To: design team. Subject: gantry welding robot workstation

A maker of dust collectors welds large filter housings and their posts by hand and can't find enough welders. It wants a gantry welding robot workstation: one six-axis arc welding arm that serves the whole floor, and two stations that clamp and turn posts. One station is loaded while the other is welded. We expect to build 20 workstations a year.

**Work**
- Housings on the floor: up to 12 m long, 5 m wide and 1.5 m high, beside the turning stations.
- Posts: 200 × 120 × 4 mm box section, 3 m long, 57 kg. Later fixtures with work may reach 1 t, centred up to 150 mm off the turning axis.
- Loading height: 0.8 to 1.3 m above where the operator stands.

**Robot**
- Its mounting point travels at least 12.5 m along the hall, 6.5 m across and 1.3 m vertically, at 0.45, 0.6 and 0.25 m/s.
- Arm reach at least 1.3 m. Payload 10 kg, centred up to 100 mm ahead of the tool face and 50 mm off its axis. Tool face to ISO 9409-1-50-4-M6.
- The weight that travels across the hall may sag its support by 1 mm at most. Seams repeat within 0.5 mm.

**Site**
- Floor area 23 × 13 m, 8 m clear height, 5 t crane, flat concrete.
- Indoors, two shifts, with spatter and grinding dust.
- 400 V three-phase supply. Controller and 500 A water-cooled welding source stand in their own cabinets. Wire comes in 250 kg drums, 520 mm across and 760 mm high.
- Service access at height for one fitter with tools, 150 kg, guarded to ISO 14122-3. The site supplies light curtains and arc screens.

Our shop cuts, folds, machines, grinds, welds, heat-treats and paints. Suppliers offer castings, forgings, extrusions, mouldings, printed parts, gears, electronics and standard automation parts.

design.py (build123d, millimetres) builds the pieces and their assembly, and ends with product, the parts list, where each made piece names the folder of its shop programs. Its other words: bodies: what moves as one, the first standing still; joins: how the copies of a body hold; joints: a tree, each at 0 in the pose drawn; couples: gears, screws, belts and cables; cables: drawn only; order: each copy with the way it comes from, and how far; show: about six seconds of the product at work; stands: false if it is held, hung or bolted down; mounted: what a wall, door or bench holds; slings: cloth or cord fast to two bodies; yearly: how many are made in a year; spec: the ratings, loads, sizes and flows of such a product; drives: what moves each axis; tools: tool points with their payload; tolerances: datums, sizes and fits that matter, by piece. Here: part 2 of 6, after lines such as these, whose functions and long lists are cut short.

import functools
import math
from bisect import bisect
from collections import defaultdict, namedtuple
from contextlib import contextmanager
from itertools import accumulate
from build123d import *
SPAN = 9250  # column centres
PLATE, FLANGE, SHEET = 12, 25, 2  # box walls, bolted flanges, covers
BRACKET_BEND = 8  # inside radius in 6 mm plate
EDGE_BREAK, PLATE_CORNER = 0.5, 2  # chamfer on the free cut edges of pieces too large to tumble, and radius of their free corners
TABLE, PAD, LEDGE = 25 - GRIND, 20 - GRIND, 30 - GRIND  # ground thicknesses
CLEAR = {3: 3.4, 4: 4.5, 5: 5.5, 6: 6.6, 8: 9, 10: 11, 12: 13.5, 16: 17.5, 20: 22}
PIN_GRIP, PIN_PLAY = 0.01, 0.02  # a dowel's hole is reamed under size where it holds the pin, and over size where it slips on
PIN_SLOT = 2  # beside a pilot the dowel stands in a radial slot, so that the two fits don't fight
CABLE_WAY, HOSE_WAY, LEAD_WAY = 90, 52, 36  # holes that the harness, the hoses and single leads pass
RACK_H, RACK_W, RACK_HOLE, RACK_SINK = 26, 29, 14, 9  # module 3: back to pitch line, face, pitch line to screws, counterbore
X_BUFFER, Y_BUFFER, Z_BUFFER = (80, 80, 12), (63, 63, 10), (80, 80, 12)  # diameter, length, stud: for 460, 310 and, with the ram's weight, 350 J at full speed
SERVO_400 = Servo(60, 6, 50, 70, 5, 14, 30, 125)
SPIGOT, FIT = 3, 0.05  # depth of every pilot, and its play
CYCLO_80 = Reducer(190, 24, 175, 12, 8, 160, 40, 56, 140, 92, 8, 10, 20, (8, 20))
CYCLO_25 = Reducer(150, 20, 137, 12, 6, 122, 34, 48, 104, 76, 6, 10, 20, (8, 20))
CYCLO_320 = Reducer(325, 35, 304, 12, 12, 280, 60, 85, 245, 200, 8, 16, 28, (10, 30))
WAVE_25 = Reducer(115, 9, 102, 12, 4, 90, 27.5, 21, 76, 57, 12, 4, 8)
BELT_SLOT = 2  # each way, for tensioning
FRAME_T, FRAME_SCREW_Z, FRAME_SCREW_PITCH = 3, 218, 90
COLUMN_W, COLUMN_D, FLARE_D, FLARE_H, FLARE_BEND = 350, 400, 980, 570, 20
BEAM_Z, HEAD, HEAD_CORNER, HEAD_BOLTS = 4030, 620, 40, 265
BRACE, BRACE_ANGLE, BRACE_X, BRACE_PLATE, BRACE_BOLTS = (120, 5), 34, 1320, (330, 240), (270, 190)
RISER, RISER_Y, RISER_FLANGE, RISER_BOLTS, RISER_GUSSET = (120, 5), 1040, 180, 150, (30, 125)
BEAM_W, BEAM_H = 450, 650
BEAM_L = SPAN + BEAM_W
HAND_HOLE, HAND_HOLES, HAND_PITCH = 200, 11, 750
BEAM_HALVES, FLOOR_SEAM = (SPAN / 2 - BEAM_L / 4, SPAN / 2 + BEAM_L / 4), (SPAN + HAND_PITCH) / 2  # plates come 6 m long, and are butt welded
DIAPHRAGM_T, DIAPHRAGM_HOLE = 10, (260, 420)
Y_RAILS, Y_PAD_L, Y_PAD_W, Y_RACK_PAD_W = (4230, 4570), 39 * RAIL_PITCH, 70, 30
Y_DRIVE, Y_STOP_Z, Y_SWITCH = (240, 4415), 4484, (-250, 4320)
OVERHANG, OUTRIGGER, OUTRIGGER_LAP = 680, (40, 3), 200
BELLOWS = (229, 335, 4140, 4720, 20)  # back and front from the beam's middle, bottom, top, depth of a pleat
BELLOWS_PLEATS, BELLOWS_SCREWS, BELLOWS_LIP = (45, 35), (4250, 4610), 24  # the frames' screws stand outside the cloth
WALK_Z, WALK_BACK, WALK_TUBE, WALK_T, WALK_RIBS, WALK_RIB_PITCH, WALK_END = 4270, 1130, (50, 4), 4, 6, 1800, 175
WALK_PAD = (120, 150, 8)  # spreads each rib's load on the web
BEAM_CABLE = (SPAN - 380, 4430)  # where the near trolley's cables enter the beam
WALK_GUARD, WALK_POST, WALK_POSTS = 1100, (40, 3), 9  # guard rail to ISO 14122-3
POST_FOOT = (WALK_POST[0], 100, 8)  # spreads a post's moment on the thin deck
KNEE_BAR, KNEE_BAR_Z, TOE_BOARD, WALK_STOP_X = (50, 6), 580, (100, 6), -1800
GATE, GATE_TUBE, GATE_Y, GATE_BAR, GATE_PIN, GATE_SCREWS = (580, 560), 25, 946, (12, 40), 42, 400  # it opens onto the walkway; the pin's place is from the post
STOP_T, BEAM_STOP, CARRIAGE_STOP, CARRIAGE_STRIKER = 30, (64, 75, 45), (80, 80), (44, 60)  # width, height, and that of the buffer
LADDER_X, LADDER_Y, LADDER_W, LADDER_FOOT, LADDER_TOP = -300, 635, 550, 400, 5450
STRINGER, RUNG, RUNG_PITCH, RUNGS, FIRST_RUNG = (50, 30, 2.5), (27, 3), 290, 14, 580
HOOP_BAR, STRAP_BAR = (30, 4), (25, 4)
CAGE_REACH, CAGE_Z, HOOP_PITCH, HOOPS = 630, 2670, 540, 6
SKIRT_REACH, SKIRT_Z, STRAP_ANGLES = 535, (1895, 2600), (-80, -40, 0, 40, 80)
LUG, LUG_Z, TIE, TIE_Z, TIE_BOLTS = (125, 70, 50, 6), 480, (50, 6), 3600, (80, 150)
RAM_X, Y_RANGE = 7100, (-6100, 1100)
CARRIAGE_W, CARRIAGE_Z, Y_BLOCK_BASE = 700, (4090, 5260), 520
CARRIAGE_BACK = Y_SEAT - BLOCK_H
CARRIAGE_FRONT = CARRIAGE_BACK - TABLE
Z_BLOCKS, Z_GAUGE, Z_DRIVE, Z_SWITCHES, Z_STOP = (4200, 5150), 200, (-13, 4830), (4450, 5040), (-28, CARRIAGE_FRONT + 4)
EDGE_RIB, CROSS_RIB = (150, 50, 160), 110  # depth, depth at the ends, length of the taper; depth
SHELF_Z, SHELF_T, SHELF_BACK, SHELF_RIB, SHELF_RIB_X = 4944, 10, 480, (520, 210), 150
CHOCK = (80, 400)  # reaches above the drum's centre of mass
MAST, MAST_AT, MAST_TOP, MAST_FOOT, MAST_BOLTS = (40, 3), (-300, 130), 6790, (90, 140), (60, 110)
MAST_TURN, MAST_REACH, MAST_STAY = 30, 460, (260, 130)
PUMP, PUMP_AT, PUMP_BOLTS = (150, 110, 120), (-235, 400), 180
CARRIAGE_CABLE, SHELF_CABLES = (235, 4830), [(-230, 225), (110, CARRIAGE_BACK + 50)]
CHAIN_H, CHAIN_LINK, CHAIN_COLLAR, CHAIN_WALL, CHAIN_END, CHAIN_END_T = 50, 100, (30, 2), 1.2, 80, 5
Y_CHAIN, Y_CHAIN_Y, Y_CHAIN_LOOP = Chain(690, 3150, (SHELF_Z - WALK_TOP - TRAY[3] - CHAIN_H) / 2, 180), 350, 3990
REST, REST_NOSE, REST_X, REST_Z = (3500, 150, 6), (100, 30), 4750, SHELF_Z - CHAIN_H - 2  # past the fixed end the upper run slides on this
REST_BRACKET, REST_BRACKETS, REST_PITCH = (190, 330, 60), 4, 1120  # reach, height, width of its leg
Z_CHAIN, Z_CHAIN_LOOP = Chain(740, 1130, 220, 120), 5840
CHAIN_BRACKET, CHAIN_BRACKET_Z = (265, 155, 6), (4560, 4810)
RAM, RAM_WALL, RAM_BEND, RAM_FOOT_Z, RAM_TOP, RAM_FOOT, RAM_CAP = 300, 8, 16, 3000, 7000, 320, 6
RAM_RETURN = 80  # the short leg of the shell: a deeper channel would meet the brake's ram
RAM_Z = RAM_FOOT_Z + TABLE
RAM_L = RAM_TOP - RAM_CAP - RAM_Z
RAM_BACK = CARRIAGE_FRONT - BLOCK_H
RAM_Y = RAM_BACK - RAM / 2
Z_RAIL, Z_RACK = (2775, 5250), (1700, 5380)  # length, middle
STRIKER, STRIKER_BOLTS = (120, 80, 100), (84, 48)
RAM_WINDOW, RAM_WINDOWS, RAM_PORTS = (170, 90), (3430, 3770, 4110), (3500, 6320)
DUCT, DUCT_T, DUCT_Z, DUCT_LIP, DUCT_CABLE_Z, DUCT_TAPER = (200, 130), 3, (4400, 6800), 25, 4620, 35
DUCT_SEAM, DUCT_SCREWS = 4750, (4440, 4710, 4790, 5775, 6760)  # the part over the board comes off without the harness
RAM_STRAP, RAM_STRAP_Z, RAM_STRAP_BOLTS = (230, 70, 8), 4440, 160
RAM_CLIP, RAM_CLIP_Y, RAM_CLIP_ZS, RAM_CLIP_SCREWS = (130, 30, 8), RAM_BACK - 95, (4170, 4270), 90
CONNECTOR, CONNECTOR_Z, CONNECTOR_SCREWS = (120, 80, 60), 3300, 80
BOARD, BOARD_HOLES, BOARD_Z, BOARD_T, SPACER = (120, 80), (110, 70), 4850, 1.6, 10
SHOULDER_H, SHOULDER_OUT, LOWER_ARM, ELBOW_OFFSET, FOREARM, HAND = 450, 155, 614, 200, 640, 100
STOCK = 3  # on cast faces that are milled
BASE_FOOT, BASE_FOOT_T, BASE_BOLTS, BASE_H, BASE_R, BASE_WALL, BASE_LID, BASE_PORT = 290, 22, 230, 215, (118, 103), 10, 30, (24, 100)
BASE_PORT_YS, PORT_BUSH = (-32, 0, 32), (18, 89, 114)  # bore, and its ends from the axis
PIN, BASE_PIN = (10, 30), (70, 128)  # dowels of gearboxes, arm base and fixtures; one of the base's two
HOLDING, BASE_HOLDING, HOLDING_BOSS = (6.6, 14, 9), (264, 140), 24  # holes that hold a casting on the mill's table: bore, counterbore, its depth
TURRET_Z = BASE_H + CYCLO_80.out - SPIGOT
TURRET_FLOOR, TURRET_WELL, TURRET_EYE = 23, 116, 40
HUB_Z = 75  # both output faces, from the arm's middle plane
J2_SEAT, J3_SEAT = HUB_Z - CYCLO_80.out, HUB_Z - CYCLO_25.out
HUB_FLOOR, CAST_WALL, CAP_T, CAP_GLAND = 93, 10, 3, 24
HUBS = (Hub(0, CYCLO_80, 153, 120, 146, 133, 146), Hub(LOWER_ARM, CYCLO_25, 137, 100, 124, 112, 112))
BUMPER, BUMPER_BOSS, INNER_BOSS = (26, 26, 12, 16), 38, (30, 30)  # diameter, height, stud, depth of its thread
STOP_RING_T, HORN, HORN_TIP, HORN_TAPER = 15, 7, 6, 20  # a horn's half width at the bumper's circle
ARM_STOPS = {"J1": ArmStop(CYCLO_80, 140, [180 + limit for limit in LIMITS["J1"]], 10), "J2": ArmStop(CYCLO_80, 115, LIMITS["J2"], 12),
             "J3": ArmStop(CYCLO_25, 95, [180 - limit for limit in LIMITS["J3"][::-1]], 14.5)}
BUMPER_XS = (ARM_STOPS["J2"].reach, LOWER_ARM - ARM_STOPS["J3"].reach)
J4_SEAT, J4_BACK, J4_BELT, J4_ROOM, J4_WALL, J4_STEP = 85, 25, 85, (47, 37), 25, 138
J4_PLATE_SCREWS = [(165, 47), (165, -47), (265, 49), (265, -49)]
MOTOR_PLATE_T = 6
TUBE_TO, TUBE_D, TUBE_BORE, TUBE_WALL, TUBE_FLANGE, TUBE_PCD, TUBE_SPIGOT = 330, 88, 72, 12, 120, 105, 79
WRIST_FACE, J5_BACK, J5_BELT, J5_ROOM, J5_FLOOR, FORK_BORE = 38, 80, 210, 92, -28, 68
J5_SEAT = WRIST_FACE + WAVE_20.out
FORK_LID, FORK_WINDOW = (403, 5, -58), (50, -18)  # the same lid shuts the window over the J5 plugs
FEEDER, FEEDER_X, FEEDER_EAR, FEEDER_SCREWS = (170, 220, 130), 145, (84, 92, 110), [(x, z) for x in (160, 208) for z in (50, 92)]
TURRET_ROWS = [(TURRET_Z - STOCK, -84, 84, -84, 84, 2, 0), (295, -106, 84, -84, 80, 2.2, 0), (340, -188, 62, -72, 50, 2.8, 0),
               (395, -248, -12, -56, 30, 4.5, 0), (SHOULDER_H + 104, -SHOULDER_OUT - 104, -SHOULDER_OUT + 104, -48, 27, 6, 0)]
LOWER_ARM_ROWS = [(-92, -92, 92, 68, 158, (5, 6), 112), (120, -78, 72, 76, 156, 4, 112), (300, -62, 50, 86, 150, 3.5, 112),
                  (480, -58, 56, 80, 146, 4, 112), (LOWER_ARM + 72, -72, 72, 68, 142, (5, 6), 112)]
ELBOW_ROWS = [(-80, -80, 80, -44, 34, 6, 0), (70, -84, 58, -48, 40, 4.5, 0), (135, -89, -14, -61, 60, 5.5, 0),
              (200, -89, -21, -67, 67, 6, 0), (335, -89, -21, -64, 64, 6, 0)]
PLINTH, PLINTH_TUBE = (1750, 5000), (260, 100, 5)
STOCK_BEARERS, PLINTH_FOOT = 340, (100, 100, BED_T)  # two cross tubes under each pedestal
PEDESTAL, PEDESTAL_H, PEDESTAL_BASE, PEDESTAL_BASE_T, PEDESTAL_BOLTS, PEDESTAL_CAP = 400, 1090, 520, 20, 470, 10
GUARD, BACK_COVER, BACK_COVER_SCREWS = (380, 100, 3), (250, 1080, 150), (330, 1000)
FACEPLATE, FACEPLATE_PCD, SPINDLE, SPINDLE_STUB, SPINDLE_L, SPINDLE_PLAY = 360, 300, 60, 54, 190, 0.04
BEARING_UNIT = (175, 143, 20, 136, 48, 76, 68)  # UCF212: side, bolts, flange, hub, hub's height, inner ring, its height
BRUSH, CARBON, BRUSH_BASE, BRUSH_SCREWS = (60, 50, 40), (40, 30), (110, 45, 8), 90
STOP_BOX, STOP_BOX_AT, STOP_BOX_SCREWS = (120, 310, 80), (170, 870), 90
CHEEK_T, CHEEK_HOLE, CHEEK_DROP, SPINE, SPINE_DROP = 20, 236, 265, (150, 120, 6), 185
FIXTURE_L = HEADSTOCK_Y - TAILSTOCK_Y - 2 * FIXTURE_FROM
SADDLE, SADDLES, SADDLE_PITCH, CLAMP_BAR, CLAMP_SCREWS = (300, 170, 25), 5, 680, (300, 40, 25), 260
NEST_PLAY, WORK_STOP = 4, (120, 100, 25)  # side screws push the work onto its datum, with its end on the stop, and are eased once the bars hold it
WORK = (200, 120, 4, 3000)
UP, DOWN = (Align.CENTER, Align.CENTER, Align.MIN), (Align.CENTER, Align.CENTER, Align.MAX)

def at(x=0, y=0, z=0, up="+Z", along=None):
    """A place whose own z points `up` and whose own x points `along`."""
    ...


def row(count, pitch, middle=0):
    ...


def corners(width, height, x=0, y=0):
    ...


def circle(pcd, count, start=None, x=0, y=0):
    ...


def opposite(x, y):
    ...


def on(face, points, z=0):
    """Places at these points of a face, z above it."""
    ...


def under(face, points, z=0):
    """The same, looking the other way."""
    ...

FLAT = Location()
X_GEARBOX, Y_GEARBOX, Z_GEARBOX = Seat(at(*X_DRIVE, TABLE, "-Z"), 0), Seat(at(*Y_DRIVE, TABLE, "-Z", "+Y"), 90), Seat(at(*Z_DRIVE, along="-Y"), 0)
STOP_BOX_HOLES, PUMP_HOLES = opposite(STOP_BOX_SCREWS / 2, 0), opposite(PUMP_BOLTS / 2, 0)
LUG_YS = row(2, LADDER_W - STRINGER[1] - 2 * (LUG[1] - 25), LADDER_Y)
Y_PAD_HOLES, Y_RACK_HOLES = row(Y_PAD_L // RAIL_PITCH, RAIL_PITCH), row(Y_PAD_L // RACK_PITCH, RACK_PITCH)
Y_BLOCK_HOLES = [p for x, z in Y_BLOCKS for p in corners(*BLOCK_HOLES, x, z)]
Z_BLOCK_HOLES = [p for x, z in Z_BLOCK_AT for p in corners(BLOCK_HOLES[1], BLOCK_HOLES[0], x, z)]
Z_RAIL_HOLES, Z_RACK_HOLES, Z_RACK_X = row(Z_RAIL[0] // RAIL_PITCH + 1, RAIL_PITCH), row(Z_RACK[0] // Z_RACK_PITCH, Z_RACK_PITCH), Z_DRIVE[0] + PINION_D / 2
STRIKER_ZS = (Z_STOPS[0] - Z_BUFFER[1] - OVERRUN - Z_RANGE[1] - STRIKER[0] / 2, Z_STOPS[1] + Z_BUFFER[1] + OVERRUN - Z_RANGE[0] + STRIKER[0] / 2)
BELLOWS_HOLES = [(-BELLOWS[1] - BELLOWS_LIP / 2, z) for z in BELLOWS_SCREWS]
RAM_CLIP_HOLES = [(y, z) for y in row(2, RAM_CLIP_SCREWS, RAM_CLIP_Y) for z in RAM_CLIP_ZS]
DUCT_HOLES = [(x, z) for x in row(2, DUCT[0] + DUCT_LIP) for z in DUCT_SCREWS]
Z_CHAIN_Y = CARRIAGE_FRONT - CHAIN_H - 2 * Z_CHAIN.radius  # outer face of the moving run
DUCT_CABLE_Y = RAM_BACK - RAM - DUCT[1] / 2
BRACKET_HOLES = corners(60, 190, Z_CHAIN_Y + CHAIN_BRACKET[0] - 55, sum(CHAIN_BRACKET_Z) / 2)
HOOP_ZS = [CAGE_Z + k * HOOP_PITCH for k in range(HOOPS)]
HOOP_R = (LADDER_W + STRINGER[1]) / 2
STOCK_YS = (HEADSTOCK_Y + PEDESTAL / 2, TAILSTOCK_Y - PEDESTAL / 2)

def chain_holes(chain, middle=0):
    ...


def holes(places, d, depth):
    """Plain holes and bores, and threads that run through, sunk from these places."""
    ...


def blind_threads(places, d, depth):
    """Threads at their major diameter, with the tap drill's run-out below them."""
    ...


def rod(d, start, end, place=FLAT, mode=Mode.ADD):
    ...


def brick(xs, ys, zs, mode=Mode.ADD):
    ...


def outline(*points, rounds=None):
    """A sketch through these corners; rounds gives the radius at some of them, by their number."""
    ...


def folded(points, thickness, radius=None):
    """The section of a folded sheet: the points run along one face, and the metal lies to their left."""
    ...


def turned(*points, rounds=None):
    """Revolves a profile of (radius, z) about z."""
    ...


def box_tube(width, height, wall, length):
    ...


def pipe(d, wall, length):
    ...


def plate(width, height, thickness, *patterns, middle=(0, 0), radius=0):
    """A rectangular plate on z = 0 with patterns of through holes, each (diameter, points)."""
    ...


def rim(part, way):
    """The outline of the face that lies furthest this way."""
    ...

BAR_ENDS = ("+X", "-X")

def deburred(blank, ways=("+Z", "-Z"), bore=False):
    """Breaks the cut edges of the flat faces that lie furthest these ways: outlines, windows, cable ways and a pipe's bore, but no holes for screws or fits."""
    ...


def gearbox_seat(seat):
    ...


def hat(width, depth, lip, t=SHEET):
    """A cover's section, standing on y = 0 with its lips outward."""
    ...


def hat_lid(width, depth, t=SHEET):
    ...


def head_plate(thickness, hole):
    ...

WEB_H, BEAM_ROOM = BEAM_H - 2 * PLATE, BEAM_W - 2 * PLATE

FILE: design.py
def beam_floor(start, end):
    """The stretch of the floor between two x, with the holes that lie on it."""
    patterns = ((HAND_HOLE, [(x, 0) for x in row(HAND_HOLES, HAND_PITCH, SPAN / 2)]), (CABLE_WAY, [(0, 0), (SPAN, 0)]),
                (12, [p for x in (BRACE_X, SPAN - BRACE_X) for p in corners(*BRACE_BOLTS, x)]))
    with BuildPart() as floor:
        add(plate(end - start, BEAM_W, PLATE, *[(d, [p for p in points if start < p[0] < end]) for d, points in patterns], middle=((start + end) / 2, 0)))
        hand_holes = floor.edges().filter_by(GeomType.CIRCLE).group_by(SortBy.RADIUS)[-1]
        chamfer(rim(floor, "-Z") + hand_holes, EDGE_BREAK)
    return floor.part


def make_beam_near_floor():
    return beam_floor(-BEAM_W / 2, FLOOR_SEAM)


def make_beam_far_floor():
    return beam_floor(FLOOR_SEAM, SPAN + BEAM_W / 2)


def make_beam_roof():
    with BuildPart() as roof:
        add(plate(BEAM_L / 2, BEAM_W, PLATE))
        chamfer(rim(roof, "+Z"), EDGE_BREAK)
    return roof.part


def make_beam_web():
    return deburred(plate(BEAM_L / 2, WEB_H, PLATE))


def make_beam_cable_web():
    return deburred(plate(BEAM_L / 2, WEB_H, PLATE, (CABLE_WAY, [(BEAM_CABLE[0] - BEAM_HALVES[1], BEAM_CABLE[1] - BEAM_Z - BEAM_H / 2)])))


def make_beam_diaphragm():
    with BuildPart() as diaphragm:
        with BuildSketch() as frame:
            Rectangle(BEAM_ROOM, WEB_H)
            chamfer(frame.vertices(), 20)  # clears the long seams
            RectangleRounded(*DIAPHRAGM_HOLE, 80, mode=Mode.SUBTRACT)
        extrude(amount=DIAPHRAGM_T)
    return diaphragm.part


def make_beam_end():
    return plate(BEAM_ROOM, WEB_H, DIAPHRAGM_T)


def make_beam_seat():
    return deburred(head_plate(PAD, CLEAR[20]))


def make_beam_rail_pad():
    return deburred(plate(Y_PAD_L, Y_PAD_W, PAD, (12, [(x, 0) for x in Y_PAD_HOLES])), BAR_ENDS)


def make_beam_rack_pad():
    return deburred(plate(Y_PAD_L, Y_RACK_PAD_W, PAD, (8, [(x, 0) for x in Y_RACK_HOLES])), BAR_ENDS)


def make_beam_stop():
    width, height, buffer = BEAM_STOP
    return plate(width, height, STOP_T, (Y_BUFFER[2], [(0, buffer)]), middle=(0, height / 2))


OUTRIGGER_L = OVERHANG - DIAPHRAGM_T - BEAM_W / 2 + OUTRIGGER_LAP


def make_outrigger():
    return deburred(box_tube(OUTRIGGER[0], *OUTRIGGER, OUTRIGGER_L))


def make_bellows_end():
    back, front, bottom, top = BEAM_W / 2 - 10, BELLOWS[1] + BELLOWS_LIP, *BELLOWS[2:4]
    return deburred(plate(front - back, top - bottom, DIAPHRAGM_T, (6, BELLOWS_HOLES), middle=(-(front + back) / 2, (top + bottom) / 2), radius=5))


def make_bellows_frame():
    back, front, bottom, top, pleat = BELLOWS
    inner, outer = CARRIAGE_BACK - 1, -front - BELLOWS_LIP
    with BuildPart() as frame:
        extrude(outline((-back, bottom - 3), (outer, bottom - 3), (outer, top + 3), (-back, top + 3), (-back, top - pleat), (inner, top - pleat),
                        (inner, bottom + pleat), (-back, bottom + pleat), rounds={1: 5, 2: 5, 5: 5, 6: 5}), FRAME_T)
        holes(on(FLAT, BELLOWS_HOLES, FRAME_T), CLEAR[6], FRAME_T)
    return deburred(frame.part)


WALK_W, WALK_ROOT = WALK_BACK - BEAM_W / 2, BEAM_W / 2 + WALK_PAD[2]
WALK_RIB_XS = [-WALK_END + WALK_TUBE[0] / 2 + k * WALK_RIB_PITCH for k in range(WALK_RIBS)] + [SPAN + WALK_END - WALK_TUBE[0] / 2]
DECK_SEAM = WALK_RIB_XS[2]


def make_walkway_pad():
    return plate(*WALK_PAD, middle=(0, (WALK_PAD[1] - WALK_TUBE[0]) / 2), radius=5)


def make_walkway_rib():
    return deburred(box_tube(WALK_TUBE[0], *WALK_TUBE, WALK_BACK - WALK_ROOT))


def make_walkway_end_rib():
    with BuildPart() as rib:
        add(make_walkway_rib())
        holes([at(-WALK_TUBE[0] / 2, 0, y - WALK_ROOT, "-X") for y in LUG_YS], CLEAR[10], WALK_TUBE[0])
    return rib.part


def make_walkway_edge():
    return box_tube(WALK_TUBE[0], *WALK_TUBE, WALK_RIB_PITCH - WALK_TUBE[0])


def walkway_deck(start, end, *patterns):
    with BuildPart() as deck:
        add(plate(end - start, WALK_W, WALK_T, *patterns, middle=((start + end) / 2, WALK_BACK - WALK_W / 2)))
        for way in ("+Z", "-Z"):
            chamfer(rim(deck, way).sort_by(Axis.Y)[1:], EDGE_BREAK)  # its front edge is welded to the beam
    return deck.part


def make_walkway_near_deck():
    return walkway_deck(-WALK_END, DECK_SEAM)


def make_walkway_far_deck():
    chain = [(Y_CHAIN_LOOP + Y_CHAIN.fixed - CHAIN_END / 2, y) for y in chain_holes(Y_CHAIN, Y_CHAIN_Y)]
    return walkway_deck(DECK_SEAM, SPAN + WALK_END, (CLEAR[6], chain), (CABLE_WAY, [(SPAN, RISER_Y)]), (CLEAR[10], corners(RISER_BOLTS, RISER_BOLTS, SPAN, RISER_Y)))


GUARD_L, GUARD_END_L = SPAN / 2 + WALK_END, WALK_W - 10
GATE_ZS = row(2, GATE_SCREWS, WALK_GUARD - GATE[1] / 2)


def make_post_foot():
    return plate(*POST_FOOT, middle=(0, (WALK_POST[0] - POST_FOOT[1]) / 2))


def make_guard_post():
    return box_tube(WALK_POST[0], *WALK_POST, WALK_GUARD - WALK_POST[0] - POST_FOOT[2])


def make_gate_post():
    with BuildPart() as post:
        add(box_tube(WALK_POST[0], *WALK_POST, WALK_GUARD - POST_FOOT[2]))
        holes([at(WALK_POST[0] / 2, 0, z - POST_FOOT[2], "+X") for z in GATE_ZS], CLEAR[8], WALK_POST[0])
    return deburred(post.part)


def make_guard_rail():
    return deburred(box_tube(WALK_POST[0], *WALK_POST, GUARD_L))


def make_end_guard_rail():
    return deburred(box_tube(WALK_POST[0], *WALK_POST, GUARD_END_L - WALK_POST[0]))


def make_knee_bar():
    return deburred(plate(GUARD_L, *KNEE_BAR, (6, [(WALK_STOP_X + x, y) for x, y in STOP_BOX_HOLES])), BAR_ENDS)


def make_end_knee_bar():
    return deburred(plate(GUARD_END_L, *KNEE_BAR), BAR_ENDS)


def make_toe_board():
    return deburred(plate(GUARD_L, *TOE_BOARD), BAR_ENDS)


def make_end_toe_board():
    return deburred(plate(GUARD_END_L, *TOE_BOARD), BAR_ENDS)


def chain_rest_blank():
    length, width, t = REST
    with BuildPart() as rest:
        extrude(folded([(length, 0), (0, 0), (-REST_NOSE[0], -REST_NOSE[1])], t, BRACKET_BEND), width / 2, both=True)  # its nose leads the chain up
    return rest.part


def make_chain_rest():
    return deburred(chain_rest_blank(), ("+Z", "-Z", "+X"))


def make_rest_bracket():
    reach, height, leg = REST_BRACKET
    with BuildPart() as bracket:
        extrude(outline((0, -height), (leg, -height), (reach, -leg / 2), (reach, 0), (leg, 0), (leg, 2 * leg - height), (0, 1.5 * leg - height), rounds={5: 20}), PLATE)
    return deburred(bracket.part)


# ================================================================ ladder
def make_ladder_stringer():
    return deburred(box_tube(*STRINGER, LADDER_TOP - LADDER_FOOT))


def make_ladder_rung():
    return pipe(*RUNG, LADDER_W - STRINGER[1])


def hoop(reach):
    """A U of flat bar; its bend is centred on the origin and its legs run to +x, onto the stringers."""
    leg, outer = reach - HOOP_R + STRINGER[0] / 2 - 10, HOOP_R + HOOP_BAR[1]
    with BuildPart() as bar:
        with BuildSketch():
            with BuildLine():
                Polyline((0, outer), (leg, outer), (leg, HOOP_R), (0, HOOP_R))
                ThreePointArc((0, HOOP_R), (-HOOP_R, 0), (0, -HOOP_R))
                Polyline((0, -HOOP_R), (leg, -HOOP_R), (leg, -outer), (0, -outer))
                ThreePointArc((0, -outer), (-outer, 0), (0, outer))
            make_face()
        extrude(amount=HOOP_BAR[0] / 2, both=True)
    return bar.part


def make_cage_hoop():
    return hoop(CAGE_REACH)


def make_skirt_hoop():
    return hoop(SKIRT_REACH)


def make_cage_strap():
    return deburred(plate(STRAP_BAR[1], STRAP_BAR[0], HOOP_ZS[-1] - HOOP_ZS[0] + HOOP_BAR[0]))


def make_skirt_strap():
    return deburred(plate(STRAP_BAR[1], STRAP_BAR[0], SKIRT_Z[1] - SKIRT_Z[0] + HOOP_BAR[0]))


def make_ladder_lug():
    reach, foot, width, t = LUG
    with BuildPart() as lug:
        extrude(folded([(0, reach), (0, 0), (foot, 0)], t, BRACKET_BEND), width / 2, both=True)
        holes([at(foot - 25, t, 0, "+Y")], CLEAR[10], t)
    return lug.part


def make_ladder_tie():
    start, end = TIE_BOLTS[0] - 25, LADDER_Y - LADDER_W / 2 + 25
    return deburred(plate(end - start, *TIE, (CLEAR[10], [(y, 0) for y in TIE_BOLTS]), middle=((start + end) / 2, 0), radius=3))


def make_ladder_stay():
    return box_tube(STRINGER[1], STRINGER[1], STRINGER[2], -LADDER_X - STRINGER[0] / 2 - COLUMN_W / 2 - TIE[1])


# ================================================================ carriage
def make_carriage_plate():
    chain = [(x, Z_CHAIN_LOOP - Z_CHAIN.fixed + CHAIN_END / 2) for x in chain_holes(Z_CHAIN, CARRIAGE_CABLE[0])]
    with BuildPart() as carriage:
        add(plate(CARRIAGE_W, CARRIAGE_Z[1] - CARRIAGE_Z[0], TABLE, (CLEAR[12], Y_BLOCK_HOLES + Z_BLOCK_HOLES), (CABLE_WAY, [CARRIAGE_CABLE]), (6, chain),
                  (18, [Y_SWITCH, *[(Z_DRIVE[0], z) for z in Z_SWITCHES]]), middle=(0, sum(CARRIAGE_Z) / 2), radius=10))
        gearbox_seat(Y_GEARBOX)
        gearbox_seat(Z_GEARBOX)
    return deburred(carriage.part)


def make_carriage_edge_rib():
    depth, end, taper = EDGE_RIB
    bottom, top = CARRIAGE_Z[0] + 10, CARRIAGE_Z[1] - 10
    shape = [(0, bottom), (0, top), (end, top), (depth, top - taper), (depth, bottom + taper), (end, bottom)]
    with BuildPart() as rib:
        extrude(outline(*[(CARRIAGE_FRONT - out, z) for out, z in shape]), PLATE)
        holes(on(FLAT, BELLOWS_HOLES, PLATE), 6, PLATE)
    return deburred(rib.part)


def make_carriage_cross_rib():
    return deburred(plate(CARRIAGE_W, CROSS_RIB, SHELF_T))


def make_carriage_stop():
    return plate(*CARRIAGE_STOP, STOP_T, (Z_BUFFER[2], [(0, 0)]))


def make_carriage_striker():
    return plate(*CARRIAGE_STRIKER, STOP_T, middle=(0, CARRIAGE_STRIKER[1] / 2))


def make_carriage_shelf():
    chain = [(Y_CHAIN_LOOP + Y_CHAIN.moving - CHAIN_END / 2 - RAM_X, y) for y in chain_holes(Y_CHAIN, Y_CHAIN_Y)]
    return deburred(plate(CARRIAGE_W, SHELF_BACK - CARRIAGE_BACK, SHELF_T, (6, chain), (LEAD_WAY, SHELF_CABLES),
                          (8, corners(*MAST_BOLTS, *MAST_AT) + [(x, PUMP_AT[1]) for x in row(2, PUMP_BOLTS, PUMP_AT[0])]), middle=(0, (SHELF_BACK + CARRIAGE_BACK) / 2)))


def make_shelf_rib():
    length, depth = SHELF_RIB
    with BuildPart() as rib:
        extrude(outline((0, 0), (length, 0), (length, -30), (length / 3, -depth), (0, -depth)), SHELF_T)
    return deburred(rib.part)


def make_drum_chock():
    foot, height = CHOCK
    with BuildPart() as chock:
        extrude(outline((0, 0), (foot, 0), (foot, 10), (20, height), (8, height), (0, height - 30)), SHELF_T / 2, both=True)  # its nose leads the drum in
    return deburred(chock.part)


MAST_Z = SHELF_Z + SHELF_T + 8


def make_mast_foot():
    return plate(*MAST_FOOT, 8, (CLEAR[8], corners(*MAST_BOLTS)), radius=5)


def make_mast():
    return deburred(box_tube(MAST[0], *MAST, MAST_TOP - MAST_Z))


def make_mast_jib():
    with BuildPart() as jib:
        add(box_tube(MAST[0], *MAST, MAST_REACH))
        holes([at(0, MAST[0] / 2, MAST_REACH - MAST[0], "+Y")], CLEAR[8], MAST[0])
    return deburred(jib.part)


def make_mast_stay():
    return box_tube(MAST[0], *MAST, MAST_STAY[0])


def make_mast_strut():
    return box_tube(MAST[0], *MAST, MAST_STAY[1] - MAST[0])


# ================================================================ ram
def make_ram_back():
    rails = [(x, Z_RAIL[1] + z) for x in row(2, Z_GAUGE) for z in Z_RAIL_HOLES]
    return deburred(plate(RAM, RAM_L, PAD, (12, rails), (8, [(-Z_RACK_X - RACK_HOLE, Z_RACK[1] + z) for z in Z_RACK_HOLES]),
                          (12, [p for z in STRIKER_ZS for p in corners(*STRIKER_BOLTS[::-1], -Z_STOP[0], z)]), middle=(0, RAM_Z + RAM_L / 2)))


def ram_shell_blank():
    half = RAM / 2
    front, left, right = at(0, -half, -RAM_Z, "-Y"), at(RAM_WALL - half, -RAM_Y, -RAM_Z, "+X"), at(half, -RAM_Y, -RAM_Z, "+X")
    with BuildPart() as shell:
        extrude(folded([(-half, half - PAD), (-half, -half), (half, -half), (half, RAM_RETURN - half)], RAM_WALL, RAM_BEND), RAM_L)
        with BuildSketch(Plane(front)):
            with Locations(*[(0, z) for z in RAM_WINDOWS]):
                SlotOverall(*RAM_WINDOW, rotation=90)
        extrude(amount=-RAM_WALL, mode=Mode.SUBTRACT)
        holes(on(front, [(0, DUCT_CABLE_Z - CABLE_WAY)]), CABLE_WAY, RAM_WALL)
        holes(on(front, DUCT_HOLES), 6, RAM_WALL)
        holes(on(front, corners(BOARD_HOLES[1], BOARD_HOLES[0], 0, BOARD_Z)), 3, RAM_WALL)
        holes(on(left, [(RAM_Y - 40, z) for z in RAM_PORTS]), HOSE_WAY, RAM_WALL)
        holes(on(left, [(y, RAM_STRAP_Z) for y in row(2, RAM_STRAP_BOLTS, RAM_Y)]), 8, RAM_WALL)
        holes(on(left, RAM_CLIP_HOLES), 6, RAM_WALL)
        holes(on(right, BRACKET_HOLES[:2]), 8, RAM_WALL)
    return shell.part


def make_ram_shell():
    with BuildPart() as shell:
        add(deburred(ram_shell_blank()))
        windows = [wire for wire in shell.faces().sort_by(Axis.Y)[0].inner_wires() if len(wire.edges()) > 2]
        chamfer([edge for wire in windows for edge in wire.edges()], EDGE_BREAK)
    return shell.part


def make_ram_side():
    width = RAM - RAM_RETURN - PAD
    return deburred(plate(width, RAM_L, RAM_WALL, (8, BRACKET_HOLES[2:]), (CLEAR[6], [(RAM_Y, z) for z in row(2, CONNECTOR_SCREWS, CONNECTOR_Z)]),
                          middle=(RAM_BACK - PAD - width / 2, RAM_Z + RAM_L / 2)))


def make_ram_foot():
    return deburred(plate(RAM_FOOT, RAM_FOOT, TABLE, (16, corners(BASE_BOLTS, BASE_BOLTS)), (PIN[0] - PIN_GRIP, opposite(*BASE_PIN[::-1])), (2 * CABLE_WAY, [(0, 0)]), radius=20))


def make_ram_cap():
    with BuildPart() as cap:
        extrude(outline((-RAM / 2, -RAM / 2), (RAM / 2, -RAM / 2), (RAM / 2, RAM / 2), (-RAM / 2, RAM / 2),
                        rounds={0: RAM_BEND + RAM_WALL, 1: RAM_BEND + RAM_WALL}), RAM_CAP)
    return cap.part


def make_ram_striker():
    return plate(*STRIKER, (CLEAR[12], corners(*STRIKER_BOLTS)))


def make_ram_strap():
    return plate(*RAM_STRAP, (CLEAR[8], [(x, 0) for x in row(2, RAM_STRAP_BOLTS)]), radius=5)


def make_ram_clip():
    return plate(*RAM_CLIP, (CLEAR[6], opposite(RAM_CLIP_SCREWS / 2, 0)))


DUCT_RUN = DUCT[1] - 4 * DUCT_T  # between its bends
DUCT_RISE = DUCT_RUN * math.tan(math.radians(DUCT_TAPER))
DUCT_EYE = at(-DUCT[0] / 2, DUCT[1] / 2, DUCT_CABLE_Z - DUCT_Z[0], "-X")


def duct(bottom, top):
    with BuildPart() as cover:
        extrude(hat(*DUCT, DUCT_LIP, DUCT_T), top - bottom)
        holes([at(x, DUCT_T, z - bottom, "+Y") for x, z in DUCT_HOLES if bottom < z < top], CLEAR[6], DUCT_T)
    return cover.part


def ram_cover_blank():
    return duct(DUCT_SEAM + 1, DUCT_Z[1])


def make_ram_cover():
    return deburred(ram_cover_blank(), ("-Z", "+X", "-X"))  # its top is welded to the lid


def harness_cover_blank():
    with BuildPart() as cover:
        add(duct(DUCT_Z[0], DUCT_SEAM))
        holes([DUCT_EYE], CABLE_WAY, DUCT_T)
        taper = outline((2 * DUCT_T, 0), (DUCT[1], 0), (DUCT[1], DUCT_RISE), (DUCT[1] - 2 * DUCT_T, DUCT_RISE))
        extrude(Plane.YZ * taper, DUCT[0], both=True, mode=Mode.SUBTRACT)
    return cover.part


def make_harness_cover():
    return deburred(harness_cover_blank(), ("+Z", "+X", "-X"))  # its foot is welded to the floor


def make_harness_cover_floor():
    length = math.hypot(DUCT_RUN, DUCT_RISE)
    return plate(DUCT[0], length, DUCT_T, middle=(0, length / 2))


def make_ram_cover_lid():
    return hat_lid(*DUCT, DUCT_T)


def make_chain_bracket():
    reach, wing, t = CHAIN_BRACKET
    chain = [(x, Z_CHAIN_LOOP - Z_CHAIN.moving + CHAIN_END / 2) for x in chain_holes(Z_CHAIN, CARRIAGE_CABLE[0] - RAM / 2)]
    side = at(t, -Z_CHAIN_Y, -CHAIN_BRACKET_Z[0], "+X")
    with BuildPart() as bracket:
        extrude(folded([(0, reach), (0, -t), (wing, -t)], t, BRACKET_BEND), CHAIN_BRACKET_Z[1] - CHAIN_BRACKET_Z[0])
        holes(on(side, BRACKET_HOLES), CLEAR[8], t)
        holes(on(side, [(DUCT_CABLE_Y, DUCT_CABLE_Z)]), CABLE_WAY, t)
        holes([at(x, 0, z - CHAIN_BRACKET_Z[0], "+Y") for x, z in chain], 6, t)
    return bracket.part


def make_junction_board():
    return plate(*BOARD, BOARD_T, (3.2, corners(*BOARD_HOLES)))


# ================================================================ positioners
def make_plinth_side():
    return deburred(box_tube(*PLINTH_TUBE, PLINTH[1]), ["+Z"])


def make_plinth_cross():
    return deburred(box_tube(*PLINTH_TUBE, PLINTH[0] - 2 * PLINTH_TUBE[1]))


def make_plinth_foot():
    return plate(*PLINTH_FOOT, (CLEAR[16], [(0, 0)]))


def make_plinth_top():
    feet = [p for y in STOCK_YS for p in corners(PEDESTAL_BOLTS, PEDESTAL_BOLTS, 0, y)]
    return deburred(plate(*PLINTH, PLATE, (12, feet), middle=(0, -PLINTH[1] / 2), radius=PLATE_CORNER))


def make_pedestal_base():
    return deburred(plate(PEDESTAL_BASE, PEDESTAL_BASE, PEDESTAL_BASE_T, (CLEAR[12], corners(PEDESTAL_BOLTS, PEDESTAL_BOLTS)), radius=10))


BACK_COVER_HOLES = [(PEDESTAL - BACK_COVER[2] + 30, z) for z in BACK_COVER_SCREWS]


def make_pedestal_side():
    return deburred(plate(PEDESTAL - FLANGE, PEDESTAL_H - PEDESTAL_BASE_T, PLATE, (6, BACK_COVER_HOLES), middle=((PEDESTAL + FLANGE) / 2, (PEDESTAL_H + PEDESTAL_BASE_T) / 2)))


def make_pedestal_box_side():
    with BuildPart() as side:
        add(make_pedestal_side())
        holes(on(Pos(*STOP_BOX_AT), STOP_BOX_HOLES, PLATE), 6, PLATE)
        holes([Pos(*STOP_BOX_AT, PLATE)], LEAD_WAY, PLATE)
    return side.part


def make_pedestal_front():
    return plate(PEDESTAL, PEDESTAL_H - PEDESTAL - PEDESTAL_BASE_T, PLATE, middle=(0, (PEDESTAL_H - PEDESTAL + PEDESTAL_BASE_T) / 2))


def make_pedestal_cap():
    return deburred(plate(PEDESTAL, PEDESTAL, PEDESTAL_CAP))


def make_headstock_plate():
    r = CYCLO_320
    return deburred(plate(PEDESTAL, PEDESTAL, FLANGE, (r.body + FIT, [(0, 0)]), (r.screw, circle(r.pcd, r.n))))


BRUSH_Y = SPINDLE / 2 + BRUSH[1] * 0.65
BRUSH_HOLES = [(x, BRUSH_Y) for x in row(2, BRUSH_SCREWS)]


def make_tailstock_plate():
    return deburred(plate(PEDESTAL, PEDESTAL, FLANGE, (SPINDLE + 16, [(0, 0)]), (16, corners(BEARING_UNIT[1], BEARING_UNIT[1])), (6, [p for hole in BRUSH_HOLES for p in opposite(*hole)])))


def pedestal_cover_blank():
    bottom, top, depth = BACK_COVER
    half = PEDESTAL / 2
    with BuildPart() as cover:
        extrude(folded([(-half, PEDESTAL - depth), (-half, PEDESTAL + SHEET), (half, PEDESTAL + SHEET), (half, PEDESTAL - depth)], SHEET), top - bottom)
        holes(on(at(half + SHEET, 0, -bottom, "+X"), BACK_COVER_HOLES), CLEAR[6], PEDESTAL + 2 * SHEET)
    return cover.part


def make_pedestal_cover():
    return deburred(pedestal_cover_blank(), ("+Z", "-Z", "-Y"))


def make_faceplate_guard():
    return deburred(pipe(GUARD[0], GUARD[2], GUARD[1]), bore=True)


CHEEK_PINS = opposite(FACEPLATE_PCD / 2, 0)
CHEEK_SEAT = ((16, circle(FACEPLATE_PCD, 4)), (PIN[0] - PIN_GRIP, CHEEK_PINS))


def faceplate(*patterns):
    with BuildPart() as disc:
        Cylinder(FACEPLATE / 2, FLANGE, align=UP)
        for d, points in patterns:
            holes(on(FLAT, points, FLANGE), d, FLANGE)
    return disc.part


def make_head_faceplate():
    with BuildPart() as disc:
        add(faceplate(*CHEEK_SEAT))
        output_seat(at(up="-Z"), CYCLO_320, SPIGOT, FLANGE)
    return deburred(disc.part)


def make_tail_faceplate():
    return deburred(faceplate(*CHEEK_SEAT, (SPINDLE_STUB + 0.1, [(0, 0)])))


def make_tail_spindle():
    r, stub = (SPINDLE - SPINDLE_PLAY) / 2, SPINDLE_STUB / 2  # it slides in the bearing's ring; the faceplate sits on its shoulder
    with BuildPart() as spindle:
        turned((0, 0), (r - 1, 0), (r, 1), (r, SPINDLE_L - FLANGE), (stub, SPINDLE_L - FLANGE), (stub, SPINDLE_L - 1), (stub - 1, SPINDLE_L), (0, SPINDLE_L))
    return spindle.part

def make_fixture_cheek():
    with BuildPart() as cheek:
        with BuildSketch():
            Circle(FACEPLATE / 2)
            with Locations((0, -CHEEK_DROP / 2)):
                RectangleRounded(SPINE[0] + 40, CHEEK_DROP, 15)
            Circle(CHEEK_HOLE / 2, mode=Mode.SUBTRACT)
        extrude(amount=CHEEK_T)
        holes(on(FLAT, circle(FACEPLATE_PCD, 4), CHEEK_T), CLEAR[16], CHEEK_T)
        holes(on(FLAT, CHEEK_PINS, CHEEK_T), PIN[0] + PIN_PLAY, CHEEK_T)
    return deburred(cheek.part)


def make_fixture_spine():
    return box_tube(*SPINE, FIXTURE_L - 2 * CHEEK_T)


SADDLE_Z = SPINE[1] / 2 - SPINE_DROP
SADDLE_TOP = SADDLE_Z + SADDLE[1]
SIDE_SCREW = at(SADDLE[0] / 2, -15, SADDLE[2] / 2, "+X")


def make_fixture_saddle():
    def half(side, nest):
        width = SADDLE[0] / 2
        return [(side * x, y) for x, y in ((SPINE[0] / 2 - 15, SADDLE_Z), (width, SADDLE_Z + 40), (width, SADDLE_TOP), (nest, SADDLE_TOP), (nest, -WORK[1] / 2))]

    with BuildPart() as saddle:
        extrude(outline(*half(1, WORK[0] / 2 + NEST_PLAY), *half(-1, WORK[0] / 2)[::-1], rounds={4: 5, 5: 5}), SADDLE[2])
        blind_threads([at(x, SADDLE_TOP, SADDLE[2] / 2, "+Y") for x in row(2, CLAMP_SCREWS)], 12, 26)
        holes([SIDE_SCREW], 12, (SADDLE[0] - WORK[0]) / 2)
    return saddle.part


def make_work_stop():
    return plate(*WORK_STOP, middle=(0, SADDLE_Z + WORK_STOP[1] / 2))


def make_clamp_bar():
    """With both screws eased a turn, it swings about one, off the other."""
    with BuildPart() as bar:
        add(plate(*CLAMP_BAR, (CLEAR[12], opposite(CLAMP_SCREWS / 2, 0))))
        brick(row(2, CLEAR[12], CLAMP_SCREWS / 2), (0, CLAMP_BAR[1] / 2), (0, CLAMP_BAR[2]), Mode.SUBTRACT)
    return bar.part


def make_workpiece():
    return box_tube(*WORK)


# ================================================================ lofted bodies of the castings
def section(x, y0, y1, z0, z1, n, mid, slope, side):
    """The outline across X at x: y0 to y1 wide at height mid, z0 to z1 high. n: 2 an ellipse, 3 full, 6 nearly square; (above, below) if they differ. Both halves lean in from mid by slope, the draft."""
    y, half, edges = (y0 + y1) / 2, (y1 - y0) / 2, []
    for high, power in zip((z1 - mid, z0 - mid), n if isinstance(n, tuple) else (n, n)):
        if abs(high) < 1e-6:
            edges.append(Edge.make_line((x, y1, mid), (x, y0, mid)))
            continue
        lean = min(slope * abs(high), 0.6 * half)
        turns = [k * math.pi / 400 for k in range(401)]
        rise = [abs(math.sin(t)) ** (2 / power) if 0 < k < 400 else 0 for k, t in enumerate(turns)]
        fine = [Vector(x, y + (half - lean * r) * math.copysign(abs(math.cos(t)) ** (2 / power), math.cos(t)), mid + high * r) for t, r in zip(turns, rise)]
        run = [0, *accumulate((b - a).length for a, b in zip(fine, fine[1:]))]
        spots = [(bisect(run, s := run[-1] * k / 12) - 1, s) for k in range(1, 12)]
        points = [fine[0], *(fine[i] + (fine[i + 1] - fine[i]) * ((s - run[i]) / (run[i + 1] - run[i])) for i, s in spots), fine[-1]]
        ways = [Vector(0, -lean, way * high).normalized() * (run[-1] / 12) for way in (1, -1)]
        edges.append(Edge.make_spline(points, ways, parameters=list(range(13)), scale=False))
    return Wire([edges[side < 0], Edge.make_line((x, y0, mid), (x, y1, mid))] if side else edges)


def rounded(s, depth, how):
    """Rows that close the end s over depth: a "dome", a barrel about "y" or "z" (which narrows at its tip, for draft), or "flat" with an edge of that radius."""
    x, y0, y1, z0, z1, n, mid = s
    y, out = (y0 + y1) / 2, []
    for f in (0.12, 0.2, 0.3, 0.4, 0.5, 0.6, 0.7, 0.8, 0.87, 0.93, 0.97, 0.99, 1):
        fy, fz = {"dome": (f, f), "y": (1, f), "z": (f, 1 - (1 - f) ** 4 * 1.3), "flat": (1, 1)}[how]
        edge = abs(depth) * (1 - f) * (how == "flat")
        out.append((x + depth * (1 - math.sqrt(1 - f * f)), y + (y0 - y) * fy + edge, y + (y1 - y) * fy - edge, mid + (z0 - mid) * fz + edge, mid + (z1 - mid) * fz - edge, n, mid))
    return out


def even(rows):
    """Rows at even steps, on curves that pass through the given ones and never overshoot them: a loft through uneven sections bulges."""
    flat = [(*r[:5], *(r[5] if isinstance(r[5], tuple) else (r[5], r[5])), r[6]) for r in rows]
    steps = [math.hypot(b[0] - a[0], max(abs(v - u) for u, v in zip(a[1:5], b[1:5]))) for a, b in zip(flat, flat[1:])]
    rates = [[(v - u) / h for u, v in zip(a, b)] for a, b, h in zip(flat, flat[1:], steps)]
    slopes = [rates[0], *([2 * p * q / (p + q) if p * q > 0 else 0 for p, q in zip(a, b)] for a, b in zip(rates, rates[1:])), rates[-1]]
    out, count = [], min(max(round(sum(steps) / 15), 20), 40)
    for i in range(count):
        s, k = i * sum(steps) / (count - 1), 0
        while k < len(steps) - 1 and s > steps[k]:
            s, k = s - steps[k], k + 1
        t, h = s / steps[k], steps[k]
        r = [(1 + 2 * t) * (1 - t) ** 2 * a + t * (1 - t) ** 2 * h * p + t * t * (3 - 2 * t) * b + t * t * (t - 1) * h * q for a, b, p, q in zip(flat[k], flat[k + 1], slopes[k], slopes[k + 1])]
        out.append((*r[:5], (r[5], r[6]), r[7]))
    return out


def laid(rows, wall, start, end, past):
    rows = [(*r[:5], r[5] if len(r) > 5 else 2.5, r[6] if len(r) > 6 else (r[3] + r[4]) / 2) for r in rows]
    if wall:
        slope = lambda k, i: (rows[min(k + 1, len(rows) - 1)][i] - rows[max(k - 1, 0)][i]) / (rows[min(k + 1, len(rows) - 1)][0] - rows[max(k - 1, 0)][0])
        rows = [(r[0], *(r[i] + wall * math.hypot(1, slope(k, i)) * (1 if i % 2 else -1) for i in range(1, 5)), *r[5:]) for k, r in enumerate(rows)]
    for way, how in ((1, start), (-1, end)):
        first, rest = (rows[0], rows[1:]) if way > 0 else (rows[-1], rows[-2::-1])
        first = (first[0] + way * (wall if how else -past * bool(wall)), *first[1:])
        rows = ((rounded(first, way * max(how[0] - wall, 1), how[1]) if how else [first]) + rest)[::way]
    return even(rows)


def body(rows, wall=0.0, start=None, end=None, side=0, past=1.0, draft=1.5, at=Plane.XY):
    """A smooth solid along X through rows (x, y0, y1, z0, z1, n, mid); n and mid may be left off; mid = z0 (a flat bottom) is for solid bodies with square or dome ends only.
    start, end: (depth, "dome", "y", "z" or "flat") closes that end inside the first or last x, round or with an edge radius, and the next row lies further in than depth; None cuts it square and leaves it open.
    With wall: the room inside, which runs past an open end. side: 1 or -1 gives only what lies above or below mid; a room then reaches 1 past it, so that a half shell is the one less the other. at: where X, Y and Z lie."""
    rows = [(*r[:6], r[6] - side * bool(wall)) for r in laid(rows, wall, start, end, past)]
    near = [(rows[max(k - 1, 0)], rows[min(k + 1, len(rows) - 1)]) for k in range(len(rows))]
    steep = [min(math.hypot(1, max(abs(b[1] - a[1]), abs(b[2] - a[2])) / (b[0] - a[0])), 4) for a, b in near]
    return Solid.make_loft([at * section(*r, math.tan(math.radians(draft)) * s, side) for r, s in zip(rows, steep)])


# ================================================================ arm
# Turret, lower arm and elbow: x runs out along the arm, -y forward, and z along the axes J2 and J3.
# Forearm, fork and wrist: x runs forward, and y along J5.
J1_FACE, J2_FACE, J3_FACE = at(TURRET_Z, 0, 0, "-X"), at(SHOULDER_H, -SHOULDER_OUT, J2_SEAT), at(0, 0, J3_SEAT)
J4_FACE, J4_REAR = at(ELBOW_OFFSET, -J4_SEAT, 0, "-Y"), at(0, -J4_BACK, 0, "+Y")
FORK_ROOT, J5_FACE, J5_REAR = at(TUBE_TO, 0, 0, "-X"), at(FOREARM, J5_SEAT, 0, "-Y"), at(0, J5_BACK, 0, "+Y")
J5_MOTOR_X, J4_MOTOR_X = FOREARM - J5_BELT, ELBOW_OFFSET + J4_BELT
J1_BUMPER, HUB_BUMPERS = J1_FACE * Pos(-ARM_STOPS["J1"].reach, 0), [at(x, 0, HUB_Z - SPIGOT, "-Z") for x in BUMPER_XS]
FORK_LID_FACE = at(*FORK_LID, "-Z")
PRINT = 30  # how far a core stands out of its casting


def reducer_seat(face, r, depth, thread):
    """Pilot bore and threads for a reducer's flange."""
    holes([face], r.body + FIT, depth)
    blind_threads(on(face, circle(r.pcd, r.n)), r.screw, thread)


def pin_slot(d):
    with BuildSketch() as slot:
        SlotCenterToCenter(PIN_SLOT, d + PIN_PLAY)
    return slot.sketch


def output_seat(face, r, recess, wall):
    """Recess, screw holes and dowel's slot for a reducer's output."""
    holes([face], r.out_d + FIT, recess)
    holes(on(face, circle(r.out_pcd, r.out_n)), CLEAR[r.out_screw], wall)
    if r.pin:
        extrude(face * Pos(r.out_pcd / 2, 0, -recess) * pin_slot(r.pin[0]), -r.pin[1] / 2 - 1, mode=Mode.SUBTRACT)


def stop_ring(stop):
    """Lies under the reducer's flange screws; the next link's bumper meets its horns."""
    r, slope = stop.reducer, math.tan(math.radians(HORN_TAPER))
    flank = [(x, HORN + (stop.reach - x) * slope) for x in (r.body / 2, stop.reach + HORN_TIP)]
    with BuildPart() as ring:
        Cylinder(r.d / 2 + 2, STOP_RING_T, align=UP)
        for turn in {(stop.sweep[0] - stop.lead) % 360, (stop.sweep[1] + stop.lead) % 360}:
            extrude(Rot(0, 0, turn) * outline(*flank, *[(x, -y) for x, y in flank[::-1]], rounds={1: 3, 2: 3}), STOP_RING_T)
        holes([Pos(0, 0, STOP_RING_T)], r.body + 1, STOP_RING_T)
        holes(on(FLAT, circle(r.pcd, r.n), STOP_RING_T), CLEAR[r.screw], STOP_RING_T)
    return ring.part


def make_j1_stop_ring():
    return stop_ring(ARM_STOPS["J1"])


def make_j2_stop_ring():
    return stop_ring(ARM_STOPS["J2"])


def make_j3_stop_ring():
    return stop_ring(ARM_STOPS["J3"])


def holding_holes(places, depth):
    """Each counterbore ends in its drill's point."""
    bore, sink, deep = HOLDING
    holes(places, bore, depth)
    holes(places, sink, deep)
    with Locations(*[place * at(z=-deep, up="-Z") for place in places]):
        Cone(sink / 2, 1, 0.3 * (sink - 2), align=UP, mode=Mode.SUBTRACT)


@functools.cache
def base_skin():
    with BuildPart() as skin:
        with BuildSketch(Plane.XY.offset(-STOCK)):
            RectangleRounded(BASE_FOOT, BASE_FOOT, 30)
        extrude(amount=BASE_FOOT_T + STOCK + 2, taper=2)
        turned((0, 0), (BASE_R[0] + 6, 0), (BASE_R[0] + 6, BASE_FOOT_T + 2), (BASE_R[0], BASE_FOOT_T + 8), (BASE_R[1], BASE_H + STOCK), (0, BASE_H + STOCK), rounds={3: 8})
    return skin.part


@functools.cache
def base_core():
    low, high, bore = BASE_R[0] - BASE_WALL, BASE_R[1] - BASE_WALL + 3, CYCLO_80.body / 2 - STOCK
    with BuildPart() as core:
        turned((0, -STOCK - PRINT), (low - 2, -STOCK - PRINT), (low, -STOCK), (high, BASE_H - BASE_LID), (bore, BASE_H - BASE_LID),
               (bore, BASE_H + STOCK), (bore - 2, BASE_H + STOCK + PRINT), (0, BASE_H + STOCK + PRINT), rounds={3: 8})
    return core.part


def make_arm_base():
    with BuildPart() as base:
        add(base_skin())
        add(base_core(), mode=Mode.SUBTRACT)
        split(bisect_by=Plane.XY, keep=Keep.TOP)
        split(bisect_by=Plane.XY.offset(BASE_H), keep=Keep.BOTTOM)
        reducer_seat(Pos(0, 0, BASE_H), CYCLO_80, BASE_LID + 1, 20)
        holes(on(FLAT, corners(BASE_BOLTS, BASE_BOLTS), BASE_FOOT_T + 2), 32, 2)
        holes(on(FLAT, corners(BASE_BOLTS, BASE_BOLTS), BASE_FOOT_T), CLEAR[16], BASE_FOOT_T)
        holding_holes(under(FLAT, corners(*BASE_HOLDING)), BASE_FOOT_T + 2)
        holes(on(FLAT, opposite(*BASE_PIN), BASE_FOOT_T + 2), PIN[0] + PIN_PLAY, BASE_FOOT_T + 2)
        holes([at(BASE_R[0], y, BASE_PORT[1], "+X") for y in BASE_PORT_YS], BASE_PORT[0], 36)
    return base.part


@functools.cache
def turret_skin():
    with BuildPart() as skin:
        add(body(TURRET_ROWS, end=(104, "z")))
        rod(BUMPER_BOSS, TURRET_Z - TURRET_ROWS[2][0], STOCK, J1_BUMPER)
    return skin.part


@functools.cache
def turret_core():
    floor, j2 = TURRET_Z + TURRET_FLOOR, Pos(SHOULDER_H, -SHOULDER_OUT)
    with BuildPart() as neck:
        add(body(TURRET_ROWS, CAST_WALL, end=(104, "z")))
        brick((floor + 6, SHOULDER_H - 70), (10 - SHOULDER_OUT, 100), (-100, 100), Mode.INTERSECT)
        rod(CYCLO_80.d + 12, -100, 100, j2, Mode.SUBTRACT)
    with BuildPart() as core:
        add(neck.part)
        rod(TURRET_WELL, floor, SHOULDER_H + 2 * PRINT, at(up="+X"))
        rod(TURRET_EYE, TURRET_Z - STOCK - PRINT, floor, at(up="+X"))
    return core.part


def bore_core(face, r, depth):
    """The core of a reducer's bore, with a print at each end."""
    radius = r.body / 2 - STOCK
    with BuildPart() as core:
        turned((0, -depth - PRINT), (radius - 2, -depth - PRINT), (radius, -depth + 12), (radius, -depth / 2), (radius - 2, PRINT), (0, PRINT))
    return core.part.moved(face)


def make_turret():
    with BuildPart() as turret:
        add(turret_skin())
        add(turret_core(), mode=Mode.SUBTRACT)
        rod(360, 0, 20, J1_FACE, Mode.SUBTRACT)
        blind_threads([J1_BUMPER], *BUMPER[2:])
        output_seat(J1_FACE, CYCLO_80, SPIGOT, TURRET_FLOOR + 1)
        rod(CYCLO_80.d + 6, 0, 80, J2_FACE, Mode.SUBTRACT)
        reducer_seat(J2_FACE, CYCLO_80, 90, 20)
    return turret.part


@functools.cache
def lower_arm_skin():
    with BuildPart() as skin:
        add(body(LOWER_ARM_ROWS, start=(92, "z"), end=(72, "z")))
        with Locations(*[place * at(z=STOCK, up="-Z") for place in HUB_BUMPERS]):
            Cone(BUMPER_BOSS / 2, BUMPER_BOSS / 2 + 1, 15, align=UP)
    return skin.part


@functools.cache
def lower_arm_core():
    shoulder, elbow = [[(hub.x, hub.room / 2), (hub.x + out * hub.room / 2, 0), (hub.x, -hub.room / 2)] for hub, out in zip(HUBS, (-1, 1))]
    with BuildPart() as core:
        add(body(LOWER_ARM_ROWS, CAST_WALL, start=(92, "z"), end=(72, "z")))
        with BuildSketch():  # the walls thicken toward both hubs
            with BuildLine():
                ThreePointArc(*shoulder)
                Line(shoulder[2], elbow[2])
                ThreePointArc(*elbow[::-1])
                Line(elbow[0], shoulder[0])
            make_face()
        extrude(amount=HUBS[0].face + PRINT, dir=(0, 0, 1), mode=Mode.INTERSECT)
        for hub in HUBS:
            rod(hub.cap + 4, 0, HUB_FLOOR + 2, Pos(hub.x, 0), Mode.SUBTRACT)
            rod(hub.cap + 4, hub.face - 14, 200, Pos(hub.x, 0), Mode.SUBTRACT)
            rod(hub.opening, HUB_FLOOR + 4, hub.face, Pos(hub.x, 0))
            with Locations((hub.x, 0, hub.face)):
                Cone(hub.opening / 2, hub.opening / 2 - 2, PRINT, align=UP)
        holes(HUB_BUMPERS, *INNER_BOSS)  # leaves the bumpers' bosses standing
    return core.part


def make_lower_arm():
    with BuildPart() as arm:
        add(lower_arm_skin())
        add(lower_arm_core(), mode=Mode.SUBTRACT)
        split(bisect_by=Plane.XY.offset(HUB_Z - SPIGOT), keep=Keep.TOP)
        for hub in HUBS:
            output_seat(at(hub.x, 0, HUB_Z - SPIGOT, "-Z"), hub.reducer, SPIGOT, HUB_FLOOR - HUB_Z + SPIGOT + 1)
            add(Pos(hub.x, 0, HUB_FLOOR) * pipe(hub.opening - 3, (hub.opening - 3 - HOLDING_BOSS) / 2, 6), mode=Mode.SUBTRACT)
            holding_holes([at(hub.x, 0, HUB_Z, "-Z")], HUB_FLOOR)
            rod(hub.cap + 2, hub.face, hub.face + 20, Pos(hub.x, 0), Mode.SUBTRACT)
            blind_threads(on(FLAT, circle(hub.circle, 4, x=hub.x), hub.face), 4, 8)
        blind_threads(HUB_BUMPERS, *BUMPER[2:])
    return arm.part


def hub_cap(hub):
    with BuildPart() as cap:
        Cylinder(hub.cap / 2, CAP_T, align=UP)
        holes(on(FLAT, circle(hub.circle, 4), CAP_T), CLEAR[4], CAP_T)
        holes([Pos(0, 0, CAP_T)], CAP_GLAND, CAP_T)
    return cap.part


def make_shoulder_cap():
    return hub_cap(HUBS[0])


def make_elbow_cap():
    return hub_cap(HUBS[1])


@functools.cache
def elbow_skin():
    return body(ELBOW_ROWS, start=(80, "z"), end=(45, "y"))


def belt_room():
    with BuildSketch() as room:
        for x, radius in zip((ELBOW_OFFSET, J4_MOTOR_X), J4_ROOM):
            with Locations((x, 0)):
                Circle(radius)
        with Locations((ELBOW_OFFSET + J4_BELT / 2, 0)):
            Rectangle(J4_BELT, 2 * J4_ROOM[1] - 4)
    return room.sketch


@functools.cache
def elbow_core():
    with BuildPart() as core:
        extrude(at(0, J4_WALL - J4_SEAT, 0, "+Y") * belt_room(), J4_SEAT - J4_WALL - J4_BACK + PRINT)
        rod(WAVE_25.body - 2 * STOCK, -J4_WALL, PRINT, J4_FACE)
        add(body([(84, -70, 18, -36, 28, 3.5, 0), (110, -74, -14, -42, 38, 3.5, 0), (138, -76, -32, -44, 44, 3.5, 0)], start=(8, "flat"), end=(8, "flat")))  # hollows the neck
        brick((125, ELBOW_OFFSET - 40), (-56, -38), (-18, 18))
    return core.part


def make_elbow():
    with BuildPart() as elbow:
        add(elbow_skin())
        add(elbow_core(), mode=Mode.SUBTRACT)
        rod(CYCLO_25.d + 6, 0, 60, J3_FACE, Mode.SUBTRACT)
        reducer_seat(J3_FACE, CYCLO_25, 80, 16)
        brick((-100, 400), (-J4_SEAT - 20, -J4_SEAT), (-100, 100), Mode.SUBTRACT)
        reducer_seat(J4_FACE, WAVE_25, J4_WALL + 1, 10)
        brick((J4_STEP, 400), (-J4_BACK, 20), (-100, 100), Mode.SUBTRACT)
        blind_threads(on(J4_REAR, J4_PLATE_SCREWS), 5, 12)
    return elbow.part


EAR_X = J4_STEP + 4
EAR_BEND = FEEDER_EAR[1] - MOTOR_PLATE_T - BRACKET_BEND  # where the ear's bend starts
EAR_FACE = at(0, FEEDER_EAR[1], 0, "+Y")


def feeder_plate_outline(ear):
    """The flat of the plate, with its ear running out to y = ear."""
    right, half = J4_MOTOR_X + 42, 58
    return outline((EAR_X, -half), (right, -half), (right, half), (EAR_X + FEEDER_EAR[0], half), (EAR_X + FEEDER_EAR[0], ear), (EAR_X, ear), rounds={0: 10, 1: 20, 2: 20, 3: 8})


def make_feeder_plate():
    """Carries the J4 motor and, on its bent ear, the wire feeder."""
    width, side, height = FEEDER_EAR
    with BuildPart() as part:
        extrude(feeder_plate_outline(EAR_BEND - 2), MOTOR_PLATE_T)
        extrude(at(EAR_X, 0, 0, "+X") * folded([(EAR_BEND - 2, 0), (side, 0), (side, height)], MOTOR_PLATE_T, BRACKET_BEND), width, dir=(1, 0, 0))
        motor_seat(J4_MOTOR_X, SERVO_400)
        extrude(belt_slots(J4_PLATE_SCREWS, 5), MOTOR_PLATE_T, mode=Mode.SUBTRACT)
        holes(on(FLAT, [(ELBOW_OFFSET, 0)], MOTOR_PLATE_T), CAP_GLAND, MOTOR_PLATE_T)
        holes(on(EAR_FACE, [(x, -z) for x, z in FEEDER_SCREWS]), CLEAR[6], MOTOR_PLATE_T)
    return part.part


def belt_slots(points, screw):
    """The plate slides in these, with its motor, to tension the belt."""
    with BuildSketch() as slots:
        with Locations(*points):
            SlotCenterToCenter(2 * BELT_SLOT, CLEAR[screw])
    return slots.sketch
